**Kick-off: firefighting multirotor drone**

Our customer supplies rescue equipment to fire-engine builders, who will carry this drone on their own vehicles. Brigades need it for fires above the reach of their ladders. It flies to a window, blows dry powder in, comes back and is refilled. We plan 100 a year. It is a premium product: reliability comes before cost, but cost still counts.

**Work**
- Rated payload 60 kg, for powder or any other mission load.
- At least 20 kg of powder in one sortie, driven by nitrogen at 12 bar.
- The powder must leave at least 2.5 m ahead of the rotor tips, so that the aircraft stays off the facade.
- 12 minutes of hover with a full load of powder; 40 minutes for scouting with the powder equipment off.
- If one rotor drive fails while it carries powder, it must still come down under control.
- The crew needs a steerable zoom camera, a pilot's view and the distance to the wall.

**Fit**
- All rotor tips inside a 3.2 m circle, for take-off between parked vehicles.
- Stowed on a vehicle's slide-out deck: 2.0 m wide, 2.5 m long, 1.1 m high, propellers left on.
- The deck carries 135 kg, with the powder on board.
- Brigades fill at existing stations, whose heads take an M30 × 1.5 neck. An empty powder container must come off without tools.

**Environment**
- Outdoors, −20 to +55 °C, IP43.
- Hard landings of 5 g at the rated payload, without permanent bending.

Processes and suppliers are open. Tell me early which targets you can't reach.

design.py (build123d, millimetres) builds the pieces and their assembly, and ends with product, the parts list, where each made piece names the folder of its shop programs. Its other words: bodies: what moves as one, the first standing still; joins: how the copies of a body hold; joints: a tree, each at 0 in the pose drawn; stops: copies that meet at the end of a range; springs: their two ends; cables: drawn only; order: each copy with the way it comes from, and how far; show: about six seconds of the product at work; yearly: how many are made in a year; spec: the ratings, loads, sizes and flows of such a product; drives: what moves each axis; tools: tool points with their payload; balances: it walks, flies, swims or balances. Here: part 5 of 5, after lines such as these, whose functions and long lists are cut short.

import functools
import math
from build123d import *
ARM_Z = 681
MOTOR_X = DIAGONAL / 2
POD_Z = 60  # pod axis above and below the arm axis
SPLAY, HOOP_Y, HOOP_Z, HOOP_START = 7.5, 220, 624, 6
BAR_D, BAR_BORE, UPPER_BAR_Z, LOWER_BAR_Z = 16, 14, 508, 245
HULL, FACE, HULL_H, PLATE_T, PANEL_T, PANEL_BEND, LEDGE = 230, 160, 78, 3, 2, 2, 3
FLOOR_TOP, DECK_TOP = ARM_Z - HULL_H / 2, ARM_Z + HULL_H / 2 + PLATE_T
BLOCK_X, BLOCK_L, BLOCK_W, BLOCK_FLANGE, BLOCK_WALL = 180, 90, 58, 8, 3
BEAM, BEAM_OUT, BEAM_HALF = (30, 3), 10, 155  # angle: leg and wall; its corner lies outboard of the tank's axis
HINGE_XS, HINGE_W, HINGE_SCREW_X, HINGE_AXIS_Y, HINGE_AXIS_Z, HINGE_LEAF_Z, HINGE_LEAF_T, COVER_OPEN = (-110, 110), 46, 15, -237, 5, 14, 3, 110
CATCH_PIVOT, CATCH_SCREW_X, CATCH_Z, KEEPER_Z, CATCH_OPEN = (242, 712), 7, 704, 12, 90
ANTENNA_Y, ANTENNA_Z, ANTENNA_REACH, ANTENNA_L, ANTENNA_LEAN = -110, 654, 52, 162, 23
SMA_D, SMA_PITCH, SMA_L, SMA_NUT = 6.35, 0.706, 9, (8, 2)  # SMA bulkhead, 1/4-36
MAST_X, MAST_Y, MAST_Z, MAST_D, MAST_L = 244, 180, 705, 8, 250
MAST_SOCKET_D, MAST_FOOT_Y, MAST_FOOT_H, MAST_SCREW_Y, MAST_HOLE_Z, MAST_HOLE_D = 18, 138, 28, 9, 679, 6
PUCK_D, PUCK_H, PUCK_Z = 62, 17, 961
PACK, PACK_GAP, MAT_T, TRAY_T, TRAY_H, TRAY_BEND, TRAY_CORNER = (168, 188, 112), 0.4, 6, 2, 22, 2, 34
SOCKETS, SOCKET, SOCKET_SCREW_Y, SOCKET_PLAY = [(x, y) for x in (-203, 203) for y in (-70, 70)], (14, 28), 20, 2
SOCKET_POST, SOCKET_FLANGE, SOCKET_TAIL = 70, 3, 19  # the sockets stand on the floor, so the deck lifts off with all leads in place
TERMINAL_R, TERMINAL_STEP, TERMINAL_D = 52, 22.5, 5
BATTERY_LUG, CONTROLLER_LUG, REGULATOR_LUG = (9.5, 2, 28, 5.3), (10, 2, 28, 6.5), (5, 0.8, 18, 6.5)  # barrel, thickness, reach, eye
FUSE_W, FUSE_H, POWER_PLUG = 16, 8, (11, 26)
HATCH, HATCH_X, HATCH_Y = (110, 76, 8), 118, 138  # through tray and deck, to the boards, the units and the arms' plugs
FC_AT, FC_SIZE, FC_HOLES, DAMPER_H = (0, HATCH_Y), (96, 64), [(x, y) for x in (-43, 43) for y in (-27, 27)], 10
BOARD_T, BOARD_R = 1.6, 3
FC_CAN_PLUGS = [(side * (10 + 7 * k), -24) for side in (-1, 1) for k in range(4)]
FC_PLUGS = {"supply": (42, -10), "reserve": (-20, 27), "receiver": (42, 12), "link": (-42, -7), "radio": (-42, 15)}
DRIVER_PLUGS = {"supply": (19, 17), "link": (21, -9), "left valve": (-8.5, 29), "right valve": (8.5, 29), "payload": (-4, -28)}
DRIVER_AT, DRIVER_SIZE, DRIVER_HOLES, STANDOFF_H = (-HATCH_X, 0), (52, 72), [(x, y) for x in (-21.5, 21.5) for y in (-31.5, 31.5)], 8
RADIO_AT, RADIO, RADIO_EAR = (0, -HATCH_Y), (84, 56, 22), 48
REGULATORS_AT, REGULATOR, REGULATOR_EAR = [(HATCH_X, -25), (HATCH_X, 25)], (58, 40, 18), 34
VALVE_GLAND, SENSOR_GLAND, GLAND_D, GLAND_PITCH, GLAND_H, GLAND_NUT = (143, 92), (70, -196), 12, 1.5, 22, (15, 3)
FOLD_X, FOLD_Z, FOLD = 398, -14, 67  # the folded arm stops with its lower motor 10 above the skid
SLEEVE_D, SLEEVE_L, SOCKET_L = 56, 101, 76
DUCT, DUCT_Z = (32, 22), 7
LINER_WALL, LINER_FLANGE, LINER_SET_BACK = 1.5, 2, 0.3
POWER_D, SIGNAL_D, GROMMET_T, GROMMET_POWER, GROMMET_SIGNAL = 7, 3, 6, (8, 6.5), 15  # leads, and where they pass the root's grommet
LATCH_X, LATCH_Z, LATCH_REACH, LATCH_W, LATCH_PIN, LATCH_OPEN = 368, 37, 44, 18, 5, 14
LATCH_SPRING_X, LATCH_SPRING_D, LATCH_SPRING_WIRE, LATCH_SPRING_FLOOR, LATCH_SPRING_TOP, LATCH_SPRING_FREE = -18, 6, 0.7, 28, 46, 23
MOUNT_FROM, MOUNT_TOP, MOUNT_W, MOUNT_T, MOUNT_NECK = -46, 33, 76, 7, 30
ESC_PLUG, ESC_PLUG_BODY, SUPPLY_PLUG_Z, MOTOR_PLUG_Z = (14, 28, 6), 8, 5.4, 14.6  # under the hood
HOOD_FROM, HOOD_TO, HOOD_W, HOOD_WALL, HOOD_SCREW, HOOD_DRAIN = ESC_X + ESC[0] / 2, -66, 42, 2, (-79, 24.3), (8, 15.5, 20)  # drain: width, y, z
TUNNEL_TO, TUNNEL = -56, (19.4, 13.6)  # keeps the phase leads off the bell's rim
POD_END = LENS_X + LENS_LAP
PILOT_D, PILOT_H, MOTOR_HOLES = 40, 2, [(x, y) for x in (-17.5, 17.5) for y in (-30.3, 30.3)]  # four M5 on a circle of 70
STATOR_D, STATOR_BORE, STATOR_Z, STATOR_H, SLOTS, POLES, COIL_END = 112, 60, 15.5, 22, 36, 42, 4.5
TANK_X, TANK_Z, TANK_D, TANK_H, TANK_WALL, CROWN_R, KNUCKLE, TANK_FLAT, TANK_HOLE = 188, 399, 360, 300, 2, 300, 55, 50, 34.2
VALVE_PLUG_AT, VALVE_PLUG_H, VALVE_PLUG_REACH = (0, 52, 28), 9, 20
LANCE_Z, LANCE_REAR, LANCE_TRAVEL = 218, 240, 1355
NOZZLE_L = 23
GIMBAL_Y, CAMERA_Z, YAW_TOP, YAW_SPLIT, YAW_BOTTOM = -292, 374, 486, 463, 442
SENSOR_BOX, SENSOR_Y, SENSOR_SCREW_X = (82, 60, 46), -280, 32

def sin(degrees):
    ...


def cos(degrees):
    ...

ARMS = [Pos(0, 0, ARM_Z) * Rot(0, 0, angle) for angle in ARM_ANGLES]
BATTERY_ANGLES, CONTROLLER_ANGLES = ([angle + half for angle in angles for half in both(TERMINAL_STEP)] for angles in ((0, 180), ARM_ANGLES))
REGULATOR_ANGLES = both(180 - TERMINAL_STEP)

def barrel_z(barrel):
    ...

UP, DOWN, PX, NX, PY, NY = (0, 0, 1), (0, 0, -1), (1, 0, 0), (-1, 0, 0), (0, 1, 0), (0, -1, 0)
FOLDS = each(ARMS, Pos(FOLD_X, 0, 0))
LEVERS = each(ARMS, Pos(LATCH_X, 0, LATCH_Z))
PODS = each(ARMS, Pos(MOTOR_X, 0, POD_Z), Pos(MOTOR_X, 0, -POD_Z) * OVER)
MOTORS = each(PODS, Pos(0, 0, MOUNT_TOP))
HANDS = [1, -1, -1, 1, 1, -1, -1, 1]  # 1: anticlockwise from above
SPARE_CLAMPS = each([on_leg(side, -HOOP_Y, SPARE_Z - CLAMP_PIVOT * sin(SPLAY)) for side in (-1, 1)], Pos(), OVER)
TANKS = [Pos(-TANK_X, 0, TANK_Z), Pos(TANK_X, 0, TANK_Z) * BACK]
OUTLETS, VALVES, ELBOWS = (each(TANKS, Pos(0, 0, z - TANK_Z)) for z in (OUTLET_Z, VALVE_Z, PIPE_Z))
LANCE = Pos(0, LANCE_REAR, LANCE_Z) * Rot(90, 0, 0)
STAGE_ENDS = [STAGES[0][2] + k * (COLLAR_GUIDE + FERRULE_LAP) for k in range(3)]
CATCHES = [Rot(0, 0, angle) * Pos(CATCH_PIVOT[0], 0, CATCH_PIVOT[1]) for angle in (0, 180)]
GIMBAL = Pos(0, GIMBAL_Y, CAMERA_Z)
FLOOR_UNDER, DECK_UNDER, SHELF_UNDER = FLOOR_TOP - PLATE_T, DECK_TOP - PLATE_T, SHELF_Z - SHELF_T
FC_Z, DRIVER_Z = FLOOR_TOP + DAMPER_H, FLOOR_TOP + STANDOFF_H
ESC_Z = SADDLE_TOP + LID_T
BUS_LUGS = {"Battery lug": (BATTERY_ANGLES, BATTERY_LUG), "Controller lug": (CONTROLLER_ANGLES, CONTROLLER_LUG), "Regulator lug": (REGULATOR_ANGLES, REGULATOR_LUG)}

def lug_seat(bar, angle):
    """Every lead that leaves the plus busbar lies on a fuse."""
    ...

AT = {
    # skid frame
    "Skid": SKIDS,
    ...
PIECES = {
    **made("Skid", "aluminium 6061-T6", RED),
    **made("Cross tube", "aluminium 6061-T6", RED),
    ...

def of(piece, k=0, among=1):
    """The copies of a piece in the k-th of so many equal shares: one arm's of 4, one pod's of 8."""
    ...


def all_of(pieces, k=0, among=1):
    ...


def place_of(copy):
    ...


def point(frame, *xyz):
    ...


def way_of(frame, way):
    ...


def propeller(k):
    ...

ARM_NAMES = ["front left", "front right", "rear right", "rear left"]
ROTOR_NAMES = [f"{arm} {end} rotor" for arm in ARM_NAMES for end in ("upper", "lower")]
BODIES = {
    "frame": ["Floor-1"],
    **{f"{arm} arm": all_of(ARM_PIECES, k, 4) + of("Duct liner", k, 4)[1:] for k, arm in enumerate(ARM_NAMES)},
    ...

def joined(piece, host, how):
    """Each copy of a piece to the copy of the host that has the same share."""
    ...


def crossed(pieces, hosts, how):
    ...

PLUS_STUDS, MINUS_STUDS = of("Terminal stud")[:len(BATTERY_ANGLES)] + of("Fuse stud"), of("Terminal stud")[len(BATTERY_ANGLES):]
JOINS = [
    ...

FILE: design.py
    *joined("Rail tee", "Lower crossbar", "glue"), *[[f"Rail tee-{k + 1}", f"Rail-{k % 2 + 1}", "glue"] for k in range(4)], *joined("Tank steady", "Rail", "glue"),
    *joined("Lance clamp", "Lower crossbar", "glue"), *joined("Lance clamp", "Outer lance tube", "clamp"), *joined("Bar clamp", "Upper crossbar", "clamp"),
    *joined("Mast", "Mast socket", "glue"), *joined("Puck stem", "Mast", "glue"), *joined("Satellite receiver", "Puck stem", "glue"),
    # each plug is pushed in by hand and held by its contact springs
    *joined("Battery plug", "Battery socket", "press"), *joined("Supply plug", "Speed controller", "press"), *joined("Motor plug", "Speed controller", "press"), *joined("Valve plug", "Valve body", "press"),
    *[[plug, of("Controller lug", k % 2, 2)[k // 2], "press"] for k, plug in enumerate(of("Controller plug"))],
    *joined("Hanger pin", "Tank rail", "snap"), *joined("Steady pin", "Tank steady", "snap"),
    *joined("Root grommet", "Root block", "press"), *[[liner, f"{('Root', 'Arm')[k % 2]} sleeve-{k // 2 + 1}", "glue"] for k, liner in enumerate(of("Duct liner"))],
    *joined("Lid gasket", "Controller lid", "glue"), *joined("Lead guard", "Motor mount", "glue"),
    *joined("Root tube", "Root block", "glue"), *joined("Root sleeve", "Root tube", "glue"), *joined("Arm sleeve", "Arm tube", "glue"), *joined("Arm cap", "Arm tube", "glue"),
    *joined("Fold bush", "Root sleeve", "glue"), *joined("Fold pin clip", "Fold pin", "snap"), *joined("Latch pin", "Latch lever", "press"),
    *joined("Inner clamp", "Arm tube", "clamp"), *joined("Outer clamp", "Arm tube", "clamp"), *joined("Pod tube", "Inner clamp", "clamp"), *joined("Motor mount", "Brace cap", "glue"),
    *joined("Motor mount", "Pod tube", "glue"), *joined("Controller saddle", "Pod tube", "glue"),  # as in the sleeves and bar ends, the short screws only peg the tube
    *joined("Speed controller", "Controller housing", "glue"), *joined("Lamp lens", "Pod tube", "glue"), *joined("Lamp board", "Lamp lens", "glue"),
    *joined("Stator", "Motor base", "glue"), *joined("Bearing outer ring", "Motor base", "glue"), *joined("Bearing inner ring", "Motor shaft", "press"),
    *joined("Magnet ring", "Motor bell", "glue"), *joined("Motor shaft", "Motor bell", "press"), *joined("Shaft clip", "Motor shaft", "snap"),
    *joined("Elbow", "Stud fitting", "press"), *joined("Cross pipe", "Check valve", "press"), ["Cross pipe-1", "Elbow-1", "press"], ["Cross pipe-3", "Elbow-2", "press"],
    *crossed(["Cross pipe-2", "Cross pipe-4", "Feed pipe-1"], ["Pipe tee-1"], "press"),  # each pipe is pushed into a fitting's O-ring and toothed collet, which lets go by hand
    *crossed(["Feed pipe-1", "Lance inlet-1"], ["Lance coupling-1"], "press"), *joined("Lance inlet", "Outer lance tube", "glue"),
    *[[f"{stage} ferrule-1", f"{stage} lance tube-1", "glue"] for stage in ("Outer", "Middle", "Inner")],
    *joined("Outer piston", "Middle lance tube", "glue"), *joined("Inner piston", "Inner lance tube", "glue"),
]


def hinge(name, on, at, axis, moves=None, **more):
    return {"name": name, "type": "hinge", "on": on, "moves": moves or name, "at": at, "axis": axis, **more}


# The blades are one piece: they are turned square to the arm before it is folded.
JOINTS = [
    *[hinge(f"{arm} latch", "frame", point(LEVERS[k], 0, 0, 0), way_of(ARMS[k], NY), range=[0, LATCH_OPEN]) for k, arm in enumerate(ARM_NAMES)],
    *[hinge(f"{arm} fold", "frame", point(FOLDS[k], 0, 0, FOLD_Z), way_of(ARMS[k], PY), f"{arm} arm", range=[0, FOLD], after={f"{arm} latch": LATCH_OPEN},
            holds_by=[f"Latch pin-{2 * k + 2}", f"Arm sleeve-{k + 1}"]) for k, arm in enumerate(ARM_NAMES)],
    *[hinge(rotor, f"{ARM_NAMES[k // 2]} arm", point(MOTORS[k], 0, 0, STATOR_Z), [0, 0, HANDS[k]]) for k, rotor in enumerate(ROTOR_NAMES)],
    # a spring inside the bought catch passes its centre, and holds the lever shut or open
    *[hinge(f"{side} catch", "frame", point(CATCHES[k], 0, 0, 0), way_of(CATCHES[k], PY), range=[0, CATCH_OPEN], holds_by=[f"Catch base-{k + 1}", f"Catch lever-{k + 1}"]) for k, side in enumerate(("right", "left"))],
    hinge("cover", "frame", [0, HINGE_AXIS_Y, DECK_TOP + HINGE_AXIS_Z], PX, range=[0, COVER_OPEN], after={"right catch": CATCH_OPEN, "left catch": CATCH_OPEN}, holds_by=["Cover hinge base-1", "Cover hinge leaf-1"]),
    hinge("gimbal yaw", "frame", [0, GIMBAL_Y, YAW_SPLIT], UP, range=[-150, 150]),
    hinge("gimbal roll", "gimbal yaw", point(GIMBAL, 0, 78, 0), PY, range=[-40, 40]),
    hinge("gimbal pitch", "gimbal roll", point(GIMBAL, -38, 0, 0), NX, range=[-90, 30]),
    *[hinge(f"{side} valve", "frame", point(VALVES[k], 0, 0, 0), way_of(VALVES[k], PY), range=[0, 90]) for k, side in enumerate(("left", "right"))],
    *[{"name": name, "type": "slide", "on": on, "moves": name, "at": point(LANCE, 0, 0, STAGE_ENDS[k]), "axis": NY, "range": [0, LANCE_TRAVEL], "holds_by": pair}
      for k, (name, on, *pair) in enumerate((("lance middle", "frame", "Outer collar-1", "Middle lance tube-1"), ("lance inner", "lance middle", "Inner collar-1", "Inner lance tube-1")))],
]
STOPS = [
    *[{"joint": f"{arm} fold", "at": at, "between": [f"Arm sleeve-{k + 1}", f"Root sleeve-{k + 1}"]} for k, arm in enumerate(ARM_NAMES) for at in (0, FOLD)],
    *[{"joint": f"{arm} latch", "at": LATCH_OPEN, "between": [f"Latch lever-{k + 1}", f"Root sleeve-{k + 1}"]} for k, arm in enumerate(ARM_NAMES)],
    {"joint": "cover", "at": 0, "between": ["Cover-1", "Cover gasket-1"]},
    {"joint": "cover", "at": COVER_OPEN, "between": ["Cover hinge leaf-1", "Deck-1"]},
    {"joint": "lance middle", "at": 0, "between": ["Middle ferrule-1", "Outer collar-1"]},
    {"joint": "lance middle", "at": LANCE_TRAVEL, "between": ["Outer piston-1", "Outer collar-1"]},
    {"joint": "lance inner", "at": 0, "between": ["Inner ferrule-1", "Inner collar-1"]},
    {"joint": "lance inner", "at": LANCE_TRAVEL, "between": ["Inner piston-1", "Inner collar-1"]},
]
# A motor gives 0.095 N m an ampere. At full speed an upper rotor lifts 330 N at 13.5 N m, and the lower one in its wake 300 N at 17.5 N m: 2,520 N in all, 1.8 times 145 kg.
# In hover both take the same torque: 6.9 N m with powder (120 kg), 8.4 at 145 kg, and 9.1 N m and under 4 kW with the rated 60 kg (157 kg) in air of 55 C.
DRIVES = [
    *[{"joint": rotor, "by": [f"Stator-{k + 1}", f"Magnet ring-{k + 1}"], "rated": 10, "peak": 18, "speed": 4600 * 6} for k, rotor in enumerate(ROTOR_NAMES)],
    {"joint": "gimbal yaw", "by": ["Gimbal base-1", "Gimbal yaw arm-1"], "rated": 0.15, "peak": 0.4, "speed": 60},
    {"joint": "gimbal roll", "by": ["Gimbal yaw arm-1", "Gimbal roll arm-1"], "rated": 0.15, "peak": 0.3, "speed": 60},
    {"joint": "gimbal pitch", "by": ["Gimbal roll arm-1", "Gimbal camera-1"], "rated": 0.1, "peak": 0.2, "speed": 60},
    *[{"joint": f"{side} valve", "by": [f"Valve body-{k + 1}", f"Valve ball-{k + 1}"], "rated": 2, "peak": 3, "speed": 60} for k, side in enumerate(("left", "right"))],
]


# ---------------------------------------------------------------- order of assembly
# Cables have no steps: each goes in with its lug or plug. An arm's leads are laid in its pods before the motors go on; they are fed through the root
# as the arm is pinned, and plugged to the busbars through the deck's hatches
def put(names, way=UP, travel=40, frame=None):
    """Steps for these copies; the way they come from is in the frame given, or else in each copy's own."""
    steps = {}
    for name in [names] if isinstance(names, str) else names:
        steps.setdefault(tuple(way_of(frame or place_of(name), way)), []).append(name)
    return [{"put": group, "from": list(direction), "travel": travel} for direction, group in steps.items()]


def bring(names, way, travel=40):
    return put(names, way, travel, Pos())


def round_corner(name, frame, *moves):
    """The moves lead from the copy's place outward."""
    return {"put": [name], "path": [way_of(frame, move) for move in moves]}


def aside(name, steps, way, travel, frame=None):
    return [{"group": name, "steps": steps}, *put(f"@{name}", way, travel, frame or Pos())]


def motor_steps(k):
    """Each bearing is pressed onto the shaft by its inner ring, and its outer ring slips into the base: no force passes through the balls."""
    mine = lambda piece: of(piece, k, 8)
    bearings = [list(pair) for pair in zip(mine("Bearing outer ring"), mine("Bearing inner ring"))]
    bell = [*put(mine("Motor bell")), *put(mine("Motor shaft"), UP, 50), *put(mine("Magnet ring"), DOWN), *put(bearings[1], DOWN), *put(mine("Bearing spacer"), DOWN)]
    return [*put(mine("Motor base")), *put(mine("Stator")), *aside(f"bell {k + 1}", bell, UP, 50, MOTORS[k]), *put(bearings[0], DOWN), *put(mine("Shaft shim")), *put(mine("Shaft clip"), DOWN)]


def controller_steps(k):
    mine = lambda piece: of(piece, k, 8)
    box = put(mine("Controller housing")) + put(mine("Speed controller"), DOWN)
    return [*put(mine("Controller lid")), *put(mine("Lid gasket")), *aside(f"controller {k + 1}", box, UP, 40, PODS[k]), *put(mine("Controller screw"))]


def pod_steps(k):
    mine = lambda piece: of(piece, k, 8)
    return [*put(mine("Pod tube")), *put(mine("Controller saddle"), NX, 160), *put(mine("Saddle screw")), *controller_steps(k)]


def lamp_steps(k):
    return put(of("Lamp lens", k, 8)) + put(of("Lamp board", k, 8), DOWN)


def arm_steps(k):
    mine = lambda piece: of(piece, k, 4)
    plugged = lambda piece, way: [round_corner(name, place_of(name), Vector(way) * 18, (0, 0, 60)) for name in mine(piece)]
    screwed = [round_corner(name, MOTORS[pod], (0, 0, -18), (0, 2 * y, 0)) for pod in (2 * k, 2 * k + 1) for name, (_, y) in zip(of("Motor screw, thread lock", pod, 8), MOTOR_HOLES)]
    both_pods = lambda name, steps, way, travel: [step for pod in (2 * k, 2 * k + 1) for step in aside(f"{name} {pod + 1}", steps(pod), way, travel, PODS[pod])]
    return [*put(mine("Arm tube")), *put(mine("Arm cap"), PX), *put(mine("Outer clamp"), PX, 80), *put(mine("Outer peg screw")), *put(mine("Outer clamp screw")), *both_pods("pod", pod_steps, NX, 630),
            *put(mine("Cross bolt"), UP, 55), *put(mine("Inner clamp"), NX, 320), *put(mine("Inner peg screw")), *put(mine("Inner clamp screw"), UP, 16), *put(mine("Pod plug")),
            *aside(f"arm sleeve {k + 1}", put(mine("Arm sleeve")) + put(mine("Duct liner")[1], UP, 105), NX, 85, ARMS[k]), *put(mine("Arm lock screw")), *put(mine("Arm clamp screw")),
            *put(mine("Motor mount"), PX, 130), *put(mine("Mount screw")), *plugged("Supply plug", PX), *both_pods("motor", motor_steps, UP, 40), *screwed,
            *plugged("Lead guard", NX), *plugged("Motor plug", PX), *put(mine("Cable hood")), *put(mine("Hood screw")),
            *put(mine("Brace cheek"), PY), *put(mine("Brace screw")), *put(mine("Brace cap"), PX), *both_pods("lamp", lamp_steps, PX, 30)]


def through_hatch(plug):
    middle = (place_of(plug) * Pos(CONTROLLER_LUG[2] + POWER_PLUG[1] - 4, 0, 0)).position
    hatch = Vector(math.copysign(HATCH_X, middle.X), 0) if abs(middle.X) > abs(middle.Y) else Vector(0, math.copysign(HATCH_Y, middle.Y))
    return round_corner(plug, Pos(), way_of(place_of(plug), (16, 0, 0)), hatch - Vector(middle.X, middle.Y), (0, 0, 200))


def fold_steps(k):
    mine = lambda piece: of(piece, k, 4)
    root = put(mine("Root sleeve")) + put(mine("Fold bush")) + put(mine("Duct liner")[0], UP, 105)
    return [*aside(f"root {k + 1}", root, PX, 85, ARMS[k]), *put(mine("Root lock screw"), UP, 8), *put(mine("Root clamp screw"), UP, 16),
            *aside(f"arm {k + 1}", arm_steps(k), PX, 40, ARMS[k]), *put(mine("Fold pin"), DOWN, 50), *put(mine("Fold pin clip"), NX, 15),
            *put(mine("Latch spring")), *put(mine("Latch lever")), *put(mine("Latch pin"), UP, 22), *put(mine("Root grommet"), DOWN, 10), *[through_hatch(plug) for plug in mine("Controller plug")]]


def tank_steps(k):
    """A tank with all that comes off with it."""
    mine = lambda piece: of(piece, k, 2)
    return [*put(mine("Tank shell")[0]), *put(mine("Tank lug")), *put(mine("Tank shell")[1]), *put(mine("Tank neck")), *put(mine("Relief valve"), PX, 10), *put(mine("Tank hanger")), *put(mine("Hanger bolt")),
            *aside(f"outlet {k + 1}", put(mine("Tank outlet")) + put(mine("Neck seal"), UP, 20), DOWN, 20), *put(mine("Pressure gauge"), PX, 10),
            *put(mine("Valve body") + mine("Valve ball"), DOWN, 20), *put(mine("Charge valve"), PX, 10), *put(mine("Stud fitting"), DOWN, 20), *put(mine("Elbow"), DOWN, 20)]


def busbar_steps(k, bar, studs, fuses=()):
    return [*aside(f"busbar {k + 1}", put(bar) + put(studs, DOWN), UP, 40), *put(of("Busbar screw", k, 2)), *put(fuses), *put(all_of(BUS_LUGS, k, 2)), *put(all_of(["Terminal nut", "Collar nut"], k, 2))]


def crossbar_steps(k, bar, middle):
    return [*put(bar), *middle, *put(of("Bar end", k, 3), DOWN), *put(of("Bar end screw", k, 3))]


def lower_bar_steps(k):
    tees = of("Rail tee", k, 2)
    return crossbar_steps(k + 1, f"Lower crossbar-{k + 1}", bring(f"Lance clamp-{k + 1}", PX, 300) + bring(tees[0], NX, 240) + bring(tees[1], PX, 240))


FRAME_STEPS = [*put("Skid-1"), *bring(of("Cross tube"), PX), *bring("Skid-2", PX), *put(of("Hoop")), *put(of("Hoop boss"))]
CRADLE_STEPS = [*lower_bar_steps(0), *put(of("Rail")), *bring(of("Tank steady"), PY, 240), *aside("rear bar", lower_bar_steps(1), PY, 40)]
PIPE_STEPS = [*put("Pipe tee-1", NY, 20), *[step for k in (0, 1) for name in (f"Cross pipe-{2 * k + 2}", f"Check valve-{k + 1}", f"Cross pipe-{2 * k + 1}") for step in put(name, NX, 20, TANKS[k])]]
INNER_STAGE = [*put("Inner lance tube-1"), *put("Inner piston-1", DOWN, 50), *put("Inner piston ring-1", DOWN, 10)]
MIDDLE_STAGE = [*put("Middle lance tube-1"), *put("Outer piston-1", DOWN, 50), *put("Outer piston ring-1", DOWN, 10)]
LANCE_STEPS = [*put("Outer lance tube-1", UP, 500), *put(of("Lance clamp screw")), *put("Lance inlet-1", DOWN), *put("Lance coupling-1", DOWN, 20), *bring("Feed pipe-1", PY, 20), *put("Outer ferrule-1"),
               *aside("middle stage", MIDDLE_STAGE, NY, 1440), *put("Outer collar-1", UP, 70), *put("Collar screw-1"), *put("Middle ferrule-1"),
               *aside("inner stage", INNER_STAGE, NY, 1440), *put("Inner collar-1", UP, 60), *put("Collar screw-2"), *put("Inner ferrule-1"), *put("Nozzle-1")]
GIMBAL_PARTS = all_of(["Gimbal base", "Gimbal yaw arm", "Gimbal roll arm", "Gimbal camera", "Camera lens"])
GIMBAL_STEPS = [*bring(GIMBAL_PARTS, DOWN), *put("Gimbal cradle-1"), *put(of("Gimbal screw")), *put(of("Gimbal damper")), *put(of("Damper screw, thread lock", 0, 2))]
SHELF_STEPS = [*put("Gimbal shelf-1"), *bring(["Lidar and laser sight-1", "Lidar window-1"], UP), *put(of("Lidar screw, thread lock"))]
PILOT_STEPS = [*put("Pilot camera shelf-1"), *put("Pilot camera-1", DOWN), *put(of("Pilot camera screw, thread lock"))]
UPPER_BAR_STEPS = crossbar_steps(0, "Upper crossbar-1", [step for name in of("Bar clamp") for step in put(name, PX, 380)] + put(of("Bar clamp screw")))
DECK_STEPS = [*put("Deck-1"), *put("Battery tray-1"), *put("Battery post-1"), *put("Post screw, thread lock-1")]
SIDE_PANEL_STEPS = [*put("Side panel-1"), *put(of("Catch nut", 1, 2))]
MAST_PANEL_STEPS = [*put("Mast panel-1"), *put(of("Catch nut", 0, 2)), *put("Mast grommet-1"), *put("Mast socket-1", PX), *put(of("Mast screw"))]
COVER_STEPS = [*put("Cover-1"), *[step for k in (0, 1) for step in bring(of("Cover hinge base", k, 2) + of("Cover hinge leaf", k, 2), NY)], *put(all_of(["Catch keeper", "Cover grip"]), NY), *put(of("Cover washer")), *put(of("Cover screw"))]
ORDER = [
    *FRAME_STEPS, *[{"put": of("Skid foot", k, 2), "along": f"Skid-{k + 1}"} for k in (0, 1)], *put(of("Skid cap")),
    *put(of("Accessory clamp"), PY), *[step for name, clamp in zip(of("Accessory spacer"), SPARE_CLAMPS) for step in put(name, PX, 15, clamp)],
    *put(all_of(["Accessory tab screw", "Accessory ear screw"])),
    *put("Floor-1"), *put(of("Hoop screw, thread lock")), *put(of("Cable gland")), *put(of("Gland nut"), UP, 10), *put(of("Root block")), *put(of("Floor screw, thread lock"), UP, 14),
    *put(of("Floor beam")), *put(of("Tank rail"), DOWN, 20), *put(of("Hanger screw, thread lock")), *put(of("Socket post")), *put(of("Battery socket")), *put(of("Socket screw")),
    *put("Busbar holder-1"), *put(of("Holder screw")), *busbar_steps(0, "Plus busbar-1", PLUS_STUDS, all_of(["Controller fuse", "Regulator fuse"])), *busbar_steps(1, "Minus busbar-1", MINUS_STUDS),
    *put(all_of(["Board damper", "Board standoff", "Radio unit", "Regulator"])), *put(of("Unit screw, thread lock")), *put(all_of(["Flight control board", "Valve driver board"])), *put(of("Board screw")),
    *put(of("End panel")), *aside("side panel", SIDE_PANEL_STEPS, UP, 90), *aside("mast panel", MAST_PANEL_STEPS, UP, 90), *put(of("Root tube"), PX, 110), *put(of("Root peg screw")),
    *aside("cradle", CRADLE_STEPS, DOWN, 40), *aside("upper bar", UPPER_BAR_STEPS, NY, 40),
    *put(of("Leg clamp"), PY, 20), *put(of("Leg clamp cap"), PY, 20), *put(all_of(["Leg clamp screw", "Leg clamp ear screw"])), *LANCE_STEPS, *PIPE_STEPS,
    *aside("left tank", tank_steps(0), NX, 400), *aside("right tank", tank_steps(1), PX, 400), *put(of("Hanger pin"), UP, 90), *put(of("Steady pin"), UP, 65), *put(of("Valve plug"), UP, 10),
    *put(of("Antenna"), PX), *put(of("Antenna nut"), UP, 10), *aside("deck", DECK_STEPS, UP, 40), *put(of("Deck screw, thread lock")), *put("Cover gasket-1"),
    *aside("gimbal shelf", SHELF_STEPS, NY, 60), *aside("pilot camera", PILOT_STEPS, DOWN, 20), *put(of("Shelf screw, thread lock"), UP, 10),
    *aside("gimbal", GIMBAL_STEPS, DOWN, 30), *put(of("Damper screw, thread lock", 1, 2)),
    *[step for k in range(4) for step in fold_steps(k)],
    *put(of("Propeller adapter")), *[step for k in range(8) for step in put(propeller(k), UP, 20, MOTORS[k])], *put(of("Propeller plate")), *put(of("Propeller screw, thread lock")),
    *put("Battery mat-1", UP, 130), *put(of("Tray pad")), *put(of("Battery")), *put("Hold-down plate-1"), *put("Star knob-1"), *put(of("Battery plug")),
    *aside("cover", COVER_STEPS, UP, 160), *put(of("Hinge screw"), UP, 10),
    *[step for k in (0, 1) for step in put(of("Catch base", k, 2) + of("Catch lever", k, 2), PX)], *put(of("Catch screw")), *put("Mast-1"), *put("Puck stem-1"), *put("Satellite receiver-1"),
]


# ---------------------------------------------------------------- cables
# Main rail: four fused 14S packs in parallel, 53 V (61 V full); 390 A in hover with powder, 620 A with the rated load at 55 C, 1300 A for seconds at full thrust.
# Each pack feeds the busbars by a pair of 25 mm2 leads and an anti-spark plug; the plugs are the isolator. Every branch leaves the plus busbar through a fuse on its own stud.
# Motors: each has its own 200 A controller, fed through a 150 A fuse by a pair of 16 mm2 leads with plugs at both ends; three 10 mm2 phase leads on a plug; no brake, no encoder.
# Commands: one lead to each controller, with CAN and a PWM line of its own. CAN1 has the four upper rotors and CAN2 the four lower; if a bus fails, its controllers follow their PWM lines.
# Stop: the handset's guarded motor stop silences CAN and PWM, and every controller times out and switches its bridge off. On a lost link the aircraft flies home.
# Lamps: 5 V 0.2 A from each controller's lamp output.
# Regulators: each through a 30 A fuse and a pair of 2.5 mm2 leads.
# Avionics rail: 12 V from Regulator-1 and from Regulator-2, each through its own fuse and diode on the flight control board; either keeps it up. That board makes 5 V and 3.3 V,
# and feeds the satellite receiver (mast lead) and the radio unit (two coaxial leads to the antennas) through further fuses.
# Payload rail: 12 V 5 A from Regulator-2 to the valve driver board, which feeds lidar, laser sight, gimbal and pilot camera once the flight controller enables them,
# and the valves' two bridges once it arms them. Each valve's lead has a plug on the actuator.
# Video and ranging: a network lead from the lidar box, which the two cameras plug into, to the radio unit.
BATTERY_LEAD_D, LANE, U_X, U_R = 9, 5.5, 910, 23
SLACK_X, SLACK_R, SLACK_PITCH, SLACK_TURNS = 520, 16, 130, 2  # an open coil in the arm's tube gives each lead 60 of slack; the fold takes 29
RED_LEAD, BLACK_LEAD = "red rubber", "black rubber"
WORLD, ESC_TERMINAL_X = Pos(), HOOD_FROM + ESC_PLUG_BODY
SUPPLY_Z, PHASE_Z = ESC_Z + SUPPLY_PLUG_Z, ESC_Z + TUNNEL[1] - 3


def cable(d, finish, *runs):
    """runs: (body, frame, [(point, direction), ...])."""
    return {"d": d, "finish": finish, "through": [[body, point(frame, *at), way_of(frame, Vector(way).normalized())] for body, frame, points in runs for at, way in points]}


def lug_mouth(bar, angle, lug, way=PX, plug=0):
    return "frame", lug_seat(bar, angle), [((lug[2] + plug, 0, barrel_z(lug[0])), way)]


def slack_coil(y, z):
    angles = [math.degrees(math.atan2(z, y)) + 90 * k for k in range(4 * SLACK_TURNS + 1)]
    return [((SLACK_X + k * SLACK_PITCH / 4, SLACK_R * cos(a), SLACK_R * sin(a)), (SLACK_PITCH / math.tau, -SLACK_R * sin(a), SLACK_R * cos(a))) for k, a in enumerate(angles)]


def arm_run(k, y, end_z):
    """From the root's grommet through the fold, the slack coil and the brace to the supply plug of pod k."""
    arm, side, body = ARMS[k // 2], 1 - 2 * (k % 2), f"{ARM_NAMES[k // 2]} arm"
    z, mirror, mouth = DUCT_Z + 3.8 * side, side * y, SLEEVE_L - SOCKET_L + LINER_FLANGE + 1
    grip = (math.copysign(GROMMET_POWER[0], y), side * GROMMET_POWER[1]) if y else (0, side * GROMMET_SIGNAL)
    return [("frame", arm, [((BLOCK_X - 2, *grip), PX), ((BLOCK_X + GROMMET_T + 2, *grip), PX), ((FOLD_X - mouth, y, z), PX)]),
            (body, arm, [((FOLD_X + mouth, y, z), PX), *slack_coil(y, side * 3.8), ((U_X - 40, y, 4 * side), PX), ((U_X, y, 4 * side), PX)]),
            (body, PODS[k], [((U_X + U_R - MOTOR_X, mirror, 4 + U_R - POD_Z), UP), ((U_X + U_R - MOTOR_X, mirror, 6), UP), ((U_X - MOTOR_X, mirror, 6 + U_R), NX),
                             ((HOOD_TO + 2, mirror, end_z), NX), ((ESC_TERMINAL_X, mirror, end_z + 1.2), NX)])]


def pod_cables(k):
    arm, body, lower = ARMS[k // 2], f"{ARM_NAMES[k // 2]} arm", k % 2
    angle = CONTROLLER_ANGLES[k + 1 - 2 * lower]
    plug = point(Pos(*FC_AT), *FC_CAN_PLUGS[4 * lower + k // 2])[:2]
    mouth, high = Vector(point(arm, 95, 0, 0)), DECK_UNDER - 2 - 3 * lower
    toward = Vector(mouth.X - plug[0], mouth.Y - plug[1], 0).normalized()
    signal = [((*plug, FC_Z + BOARD_T), UP), ((*plug, high - 14), UP), ((plug[0] + 14 * toward.X, plug[1] + 14 * toward.Y, high), toward)]
    return [
        cable(POWER_D, RED_LEAD, lug_mouth(0, angle, CONTROLLER_LUG, plug=POWER_PLUG[1]), *arm_run(k, LANE, SUPPLY_Z - 1.2)),
        cable(POWER_D, BLACK_LEAD, lug_mouth(1, angle, CONTROLLER_LUG, plug=POWER_PLUG[1]), *arm_run(k, -LANE, SUPPLY_Z - 1.2)),
        cable(SIGNAL_D, "grey rubber", ("frame", WORLD, signal), ("frame", arm, [((112, 0, high - ARM_Z), PX)]), *arm_run(k, 0, 29)),
        *[cable(5.5, BLACK_LEAD, (body, PODS[k], [((-41, y, MOUNT_TOP + STATOR_Z - COIL_END), (-0.6, 0, -0.8)), ((TUNNEL_TO, y, PHASE_Z), NX), ((HOOD_TO, y, PHASE_Z), NX),
                                                  ((ESC_TERMINAL_X, y, ESC_Z + MOTOR_PLUG_Z), NX)])) for y in (-6, 0, 6)],
        cable(2, "white rubber", (body, PODS[k], [((ESC_TERMINAL_X, 0, 33), PX), ((U_X - MOTOR_X, 0, 31.7), PX), ((-14, 0, 7), DOWN), ((-6, 0, -1), PX), ((POD_END, 0, 0), PX)])),
    ]


def battery_cables(x, y):
    sx, sy, leads = math.copysign(1, x), math.copysign(1, y), []
    for bar, (pole, finish) in enumerate(((-7, RED_LEAD), (7, BLACK_LEAD))):
        at, inward = y + sy * pole, (-sx, -0.4 * sy, 0)
        leads += [cable(BATTERY_LEAD_D, finish, ("frame", WORLD, [((sx * (PACK[0] + PACK_GAP / 2), at, DECK_TOP + 72), (sx, 0, 0)), ((x, at, DECK_TOP + 41), DOWN), ((x, at, DECK_TOP + 38), DOWN)])),
                  cable(BATTERY_LEAD_D, finish, ("frame", WORLD, [((x, at, DECK_TOP - SOCKET_TAIL), DOWN), ((x - sx * 27, at - sy * 10, DECK_TOP - SOCKET_TAIL - 27), inward)]),
                        lug_mouth(bar, 90 * (1 - sx) + sx * sy * TERMINAL_STEP / 2, BATTERY_LUG, NX))]
    return leads


def lead(d, *points, finish=BLACK_LEAD):
    return cable(d, finish, ("frame", WORLD, points))


def fc_plug(name):
    return point(Pos(*FC_AT, FC_Z + BOARD_T), *FC_PLUGS[name])


def driver_plug(name):
    return point(Pos(*DRIVER_AT, DRIVER_Z + BOARD_T), *DRIVER_PLUGS[name])


def valve_plug(k):
    return point(AT["Valve plug"][k], VALVE_PLUG_REACH, 0, VALVE_PLUG_H)


def through_gland(side, gland):
    x, y = side * gland[0], gland[1]
    return ((x, y, FLOOR_TOP + GLAND_H), DOWN), ((x, y, FLOOR_UNDER - 5), DOWN)


def sensor_run(side):
    """From a gland along the front hoop and the upper crossbar, tied behind them, to the lidar box."""
    run = [((88, -198, HOOP_Z - 6), PX), ((194, -198, HOOP_Z - 6), PX), ((260, -198, HOOP_Z - 60), (0.13, 0, -1)), ((262, -198, UPPER_BAR_Z + 24), DOWN), ((238, -200, UPPER_BAR_Z), NX),
           ((70, -205, UPPER_BAR_Z), NX), ((40, -205, UPPER_BAR_Z + 10), (-1, 0, 0.7)), ((8, -226, UPPER_BAR_Z + 26), NY), ((8, SENSOR_Y + SENSOR_BOX[1] / 2, UPPER_BAR_Z + 26), NY)]
    return [*through_gland(side, SENSOR_GLAND), *[((side * x, y, z), (side * dx, dy, dz)) for (x, y, z), (dx, dy, dz) in run]]


LOW, HIGH, RADIO_FACE, MAST_EXIT = FLOOR_TOP + 5, FLOOR_TOP + 42, RADIO_AT[1] + RADIO[1] / 2, MAST_Z - MAST_FOOT_H / 2
CABLES = [
    *[c for k in range(8) for c in pod_cables(k)],
    *[c for x, y in SOCKETS for c in battery_cables(x, y)],
    *[cable(3.5, finish, lug_mouth(bar, angle, REGULATOR_LUG), ("frame", WORLD, [((38, s * (86 + 4 * bar), LOW + 16), (1, 0, -0.5)), ((68, s * (62 + 4 * bar), LOW + 9), (0.3, -s, 0)),
                                                                              ((HATCH_X - REGULATOR[0] / 2, s * (37 + 4 * bar), LOW + 7), PX)]))
      for s, angle in zip((-1, 1), REGULATOR_ANGLES) for bar, finish in enumerate((RED_LEAD, BLACK_LEAD))],
    lead(4, ((108, 45, LOW), PY), ((80, 112, LOW + 8), (-0.4, 1, 0.1)), ((48, 176, FC_Z + 18), NX), ((-4, 168, FC_Z + 26), NX), (fc_plug("reserve"), DOWN)),
    lead(4, ((HATCH_X - REGULATOR[0] / 2, -12, LOW), NX), ((72, 8, LOW), PY), ((76, 85, LOW), PY), ((60, 116, FC_Z + 20), (-1, 1, 0.2)), (fc_plug("supply"), DOWN)),
    lead(4, ((100, 45, LOW), PY), ((70, 75, LOW + 4), NX), ((-60, 75, LOW), NX), ((-92, 40, DRIVER_Z + 16), (-1, -2, 0)), (driver_plug("supply"), DOWN)),
    lead(3, (fc_plug("link"), UP), ((-58, 113, FC_Z + 18), (-1, -1, 0)), ((-72, 55, FC_Z + 8), NY), ((-85, 0, DRIVER_Z + 16), (-1, -1, 0)), (driver_plug("link"), DOWN)),
    lead(4, (fc_plug("radio"), UP), ((-66, 128, FC_Z + 12), (-1, -2, 0)), ((-76, 70, LOW + 5), NY), ((-76, -60, LOW + 5), NY), ((-30, RADIO_FACE, LOW + 5), NY)),

    lead(2.5, ((MAST_X, MAST_Y, PUCK_Z), DOWN), ((MAST_X, MAST_Y, MAST_EXIT), DOWN), ((MAST_X - 1, MAST_Y - 12, MAST_HOLE_Z), NY), ((MAST_X - 2, MAST_FOOT_Y + 10, MAST_HOLE_Z), NY),
         ((HULL + 2, MAST_FOOT_Y, MAST_HOLE_Z), NX), ((HULL - 6, MAST_FOOT_Y, MAST_HOLE_Z), NX),
         ((160, 98, DECK_UNDER - 14), (-2, -1, 0)), ((110, 110, DECK_UNDER - 14), (-1, 1, 0)), (fc_plug("receiver"), DOWN)),
    *[lead(2.5, ((s * (HULL - SMA_L), ANTENNA_Y, ANTENNA_Z), (-s, 0, 0)), ((s * (TANK_X + BEAM_OUT - 1), -106, FLOOR_TOP + BEAM[0] + 3), (-s, 0, 0)), ((s * 150, -76, LOW + 3), (-s, 0, 0)),
           ((s * 100, -98, LOW + 3), (-s, -0.4, 0)), ((s * RADIO[0] / 2, RADIO_FACE - 10, LOW + 5), (-s, 0, 0))) for s in (-1, 1)],
    lead(4, (driver_plug("left valve"), UP), ((-133, 62, HIGH), PY), *through_gland(-1, VALVE_GLAND), ((-143, 96, 590), DOWN), ((-143, 184, 470), DOWN), ((-143, 184, 300), DOWN),
         ((-130, 90, 215), NY), (valve_plug(0), NX)),
    lead(4, (driver_plug("right valve"), UP), ((-98, 56, DRIVER_Z + 16), (1, 2, 0)), ((-55, 97, LOW + 5), PX), ((70, 94, LOW + 8), PX), ((123, 92, HIGH), PX), *through_gland(1, VALVE_GLAND),
         ((105, 120, 565), (-1, 0.7, -0.8)), ((62, 150, 480), DOWN), ((75, 150, 310), DOWN), ((112, 70, 212), (0.2, -1, 0)), ((120, -15, 214), NY), (valve_plug(1), PX)),
    lead(5, (driver_plug("payload"), UP), ((-110, -50, DRIVER_Z + 20), (1, -2, 0)), ((-60, -94, LOW + 12), PX), ((30, -97, LOW + 12), PX), ((70, -140, HIGH), NY), ((70, -176, HIGH), NY), *sensor_run(1)),
    lead(4, ((-RADIO[0] / 2, RADIO_FACE - 44, LOW + 5), NX), ((-62, -158, LOW + 22), (-0.3, -0.3, 1)), ((-68, -178, HIGH), NY), *sensor_run(-1)),
    lead(2.5, ((41, -262, 505), PX), ((50, -272, 504), NY), ((52, -290, 494), DOWN), ((38, -292, 476), NX), ((17.5, -292, 476), NX)),
    lead(2.5, ((-41, -280, 505), NX), ((-58, -284, 494), DOWN), ((-64, -280, 478), (-0.3, 0.6, -1)), ((-72, -266, 470), (-1, 0.5, 0))),
]


def spun(turns):
    return {rotor: 360 * turns for rotor in ROTOR_NAMES}


product = {
    "name": "Eight-rotor firefighting drone",
    "yearly": 100,
    "pieces": PIECES,
    "bodies": BODIES,
    "joins": JOINS,
    "joints": JOINTS,
    "stops": STOPS,
    "springs": [{"copy": f"Latch spring-{k + 1}", "from": ["frame", point(ARMS[k], LATCH_X + LATCH_SPRING_X, 0, LATCH_SPRING_FLOOR)],
                 "to": [f"{arm} latch", point(ARMS[k], LATCH_X + LATCH_SPRING_X, 0, LATCH_SPRING_TOP)]} for k, arm in enumerate(ARM_NAMES)],
    "drives": DRIVES,
    "tools": [{"on": f"Tank neck-{k + 1}", "at": point(tank, 0, 0, -TANK_H / 2), "payload_kg": 30} for k, tank in enumerate(TANKS)],  # the rated 60 kg; a filling is 12 kg of powder a tank
    "balances": True,
    "cables": CABLES,
    "order": ORDER,
    "show": [
        {"move": {"lance middle": 700, "lance inner": 700}, "seconds": 1.2},
        {"move": {**spun(2), "gimbal yaw": 50, "gimbal pitch": -60, "gimbal roll": 15}, "seconds": 1.4, "steady": True},
        {"move": {**spun(6), "gimbal yaw": 0, "gimbal pitch": 0, "gimbal roll": 0, "left valve": 90, "right valve": 90}, "seconds": 1.6, "steady": True},
        {"move": {**spun(8), "left valve": 0, "right valve": 0}, "seconds": 1, "steady": True},
        {"move": {"lance middle": 0, "lance inner": 0, **{f"{arm} latch": LATCH_OPEN for arm in ARM_NAMES}}, "seconds": 0.8},
        {"move": {f"{arm} fold": FOLD for arm in ARM_NAMES}, "seconds": 1.4},
    ],
    "spec": {
        "grams": 89000,
        "volts": 53, "watts": 33000, "ip": 43, "celsius": [-20, 55], "use": "outdoor",
        "loads": [{"in": "Tank shell-1", "bar": 12}, {"on": "Motor base-1", "newtons": 380, "way": UP}],
        "flows": [{"of": "nitrogen and powder", "bar": 12, "in": point(TANKS[k], 0, 0, -TANK_H / 2), "out": point(LANCE, 0, 0, STAGE_ENDS[2] + NOZZLE_L - 3),
                   "open": {f"{side} valve": 90}, "shut": {f"{side} valve": 0}, "bore": 9} for k, side in enumerate(("left", "right"))],
    },
}
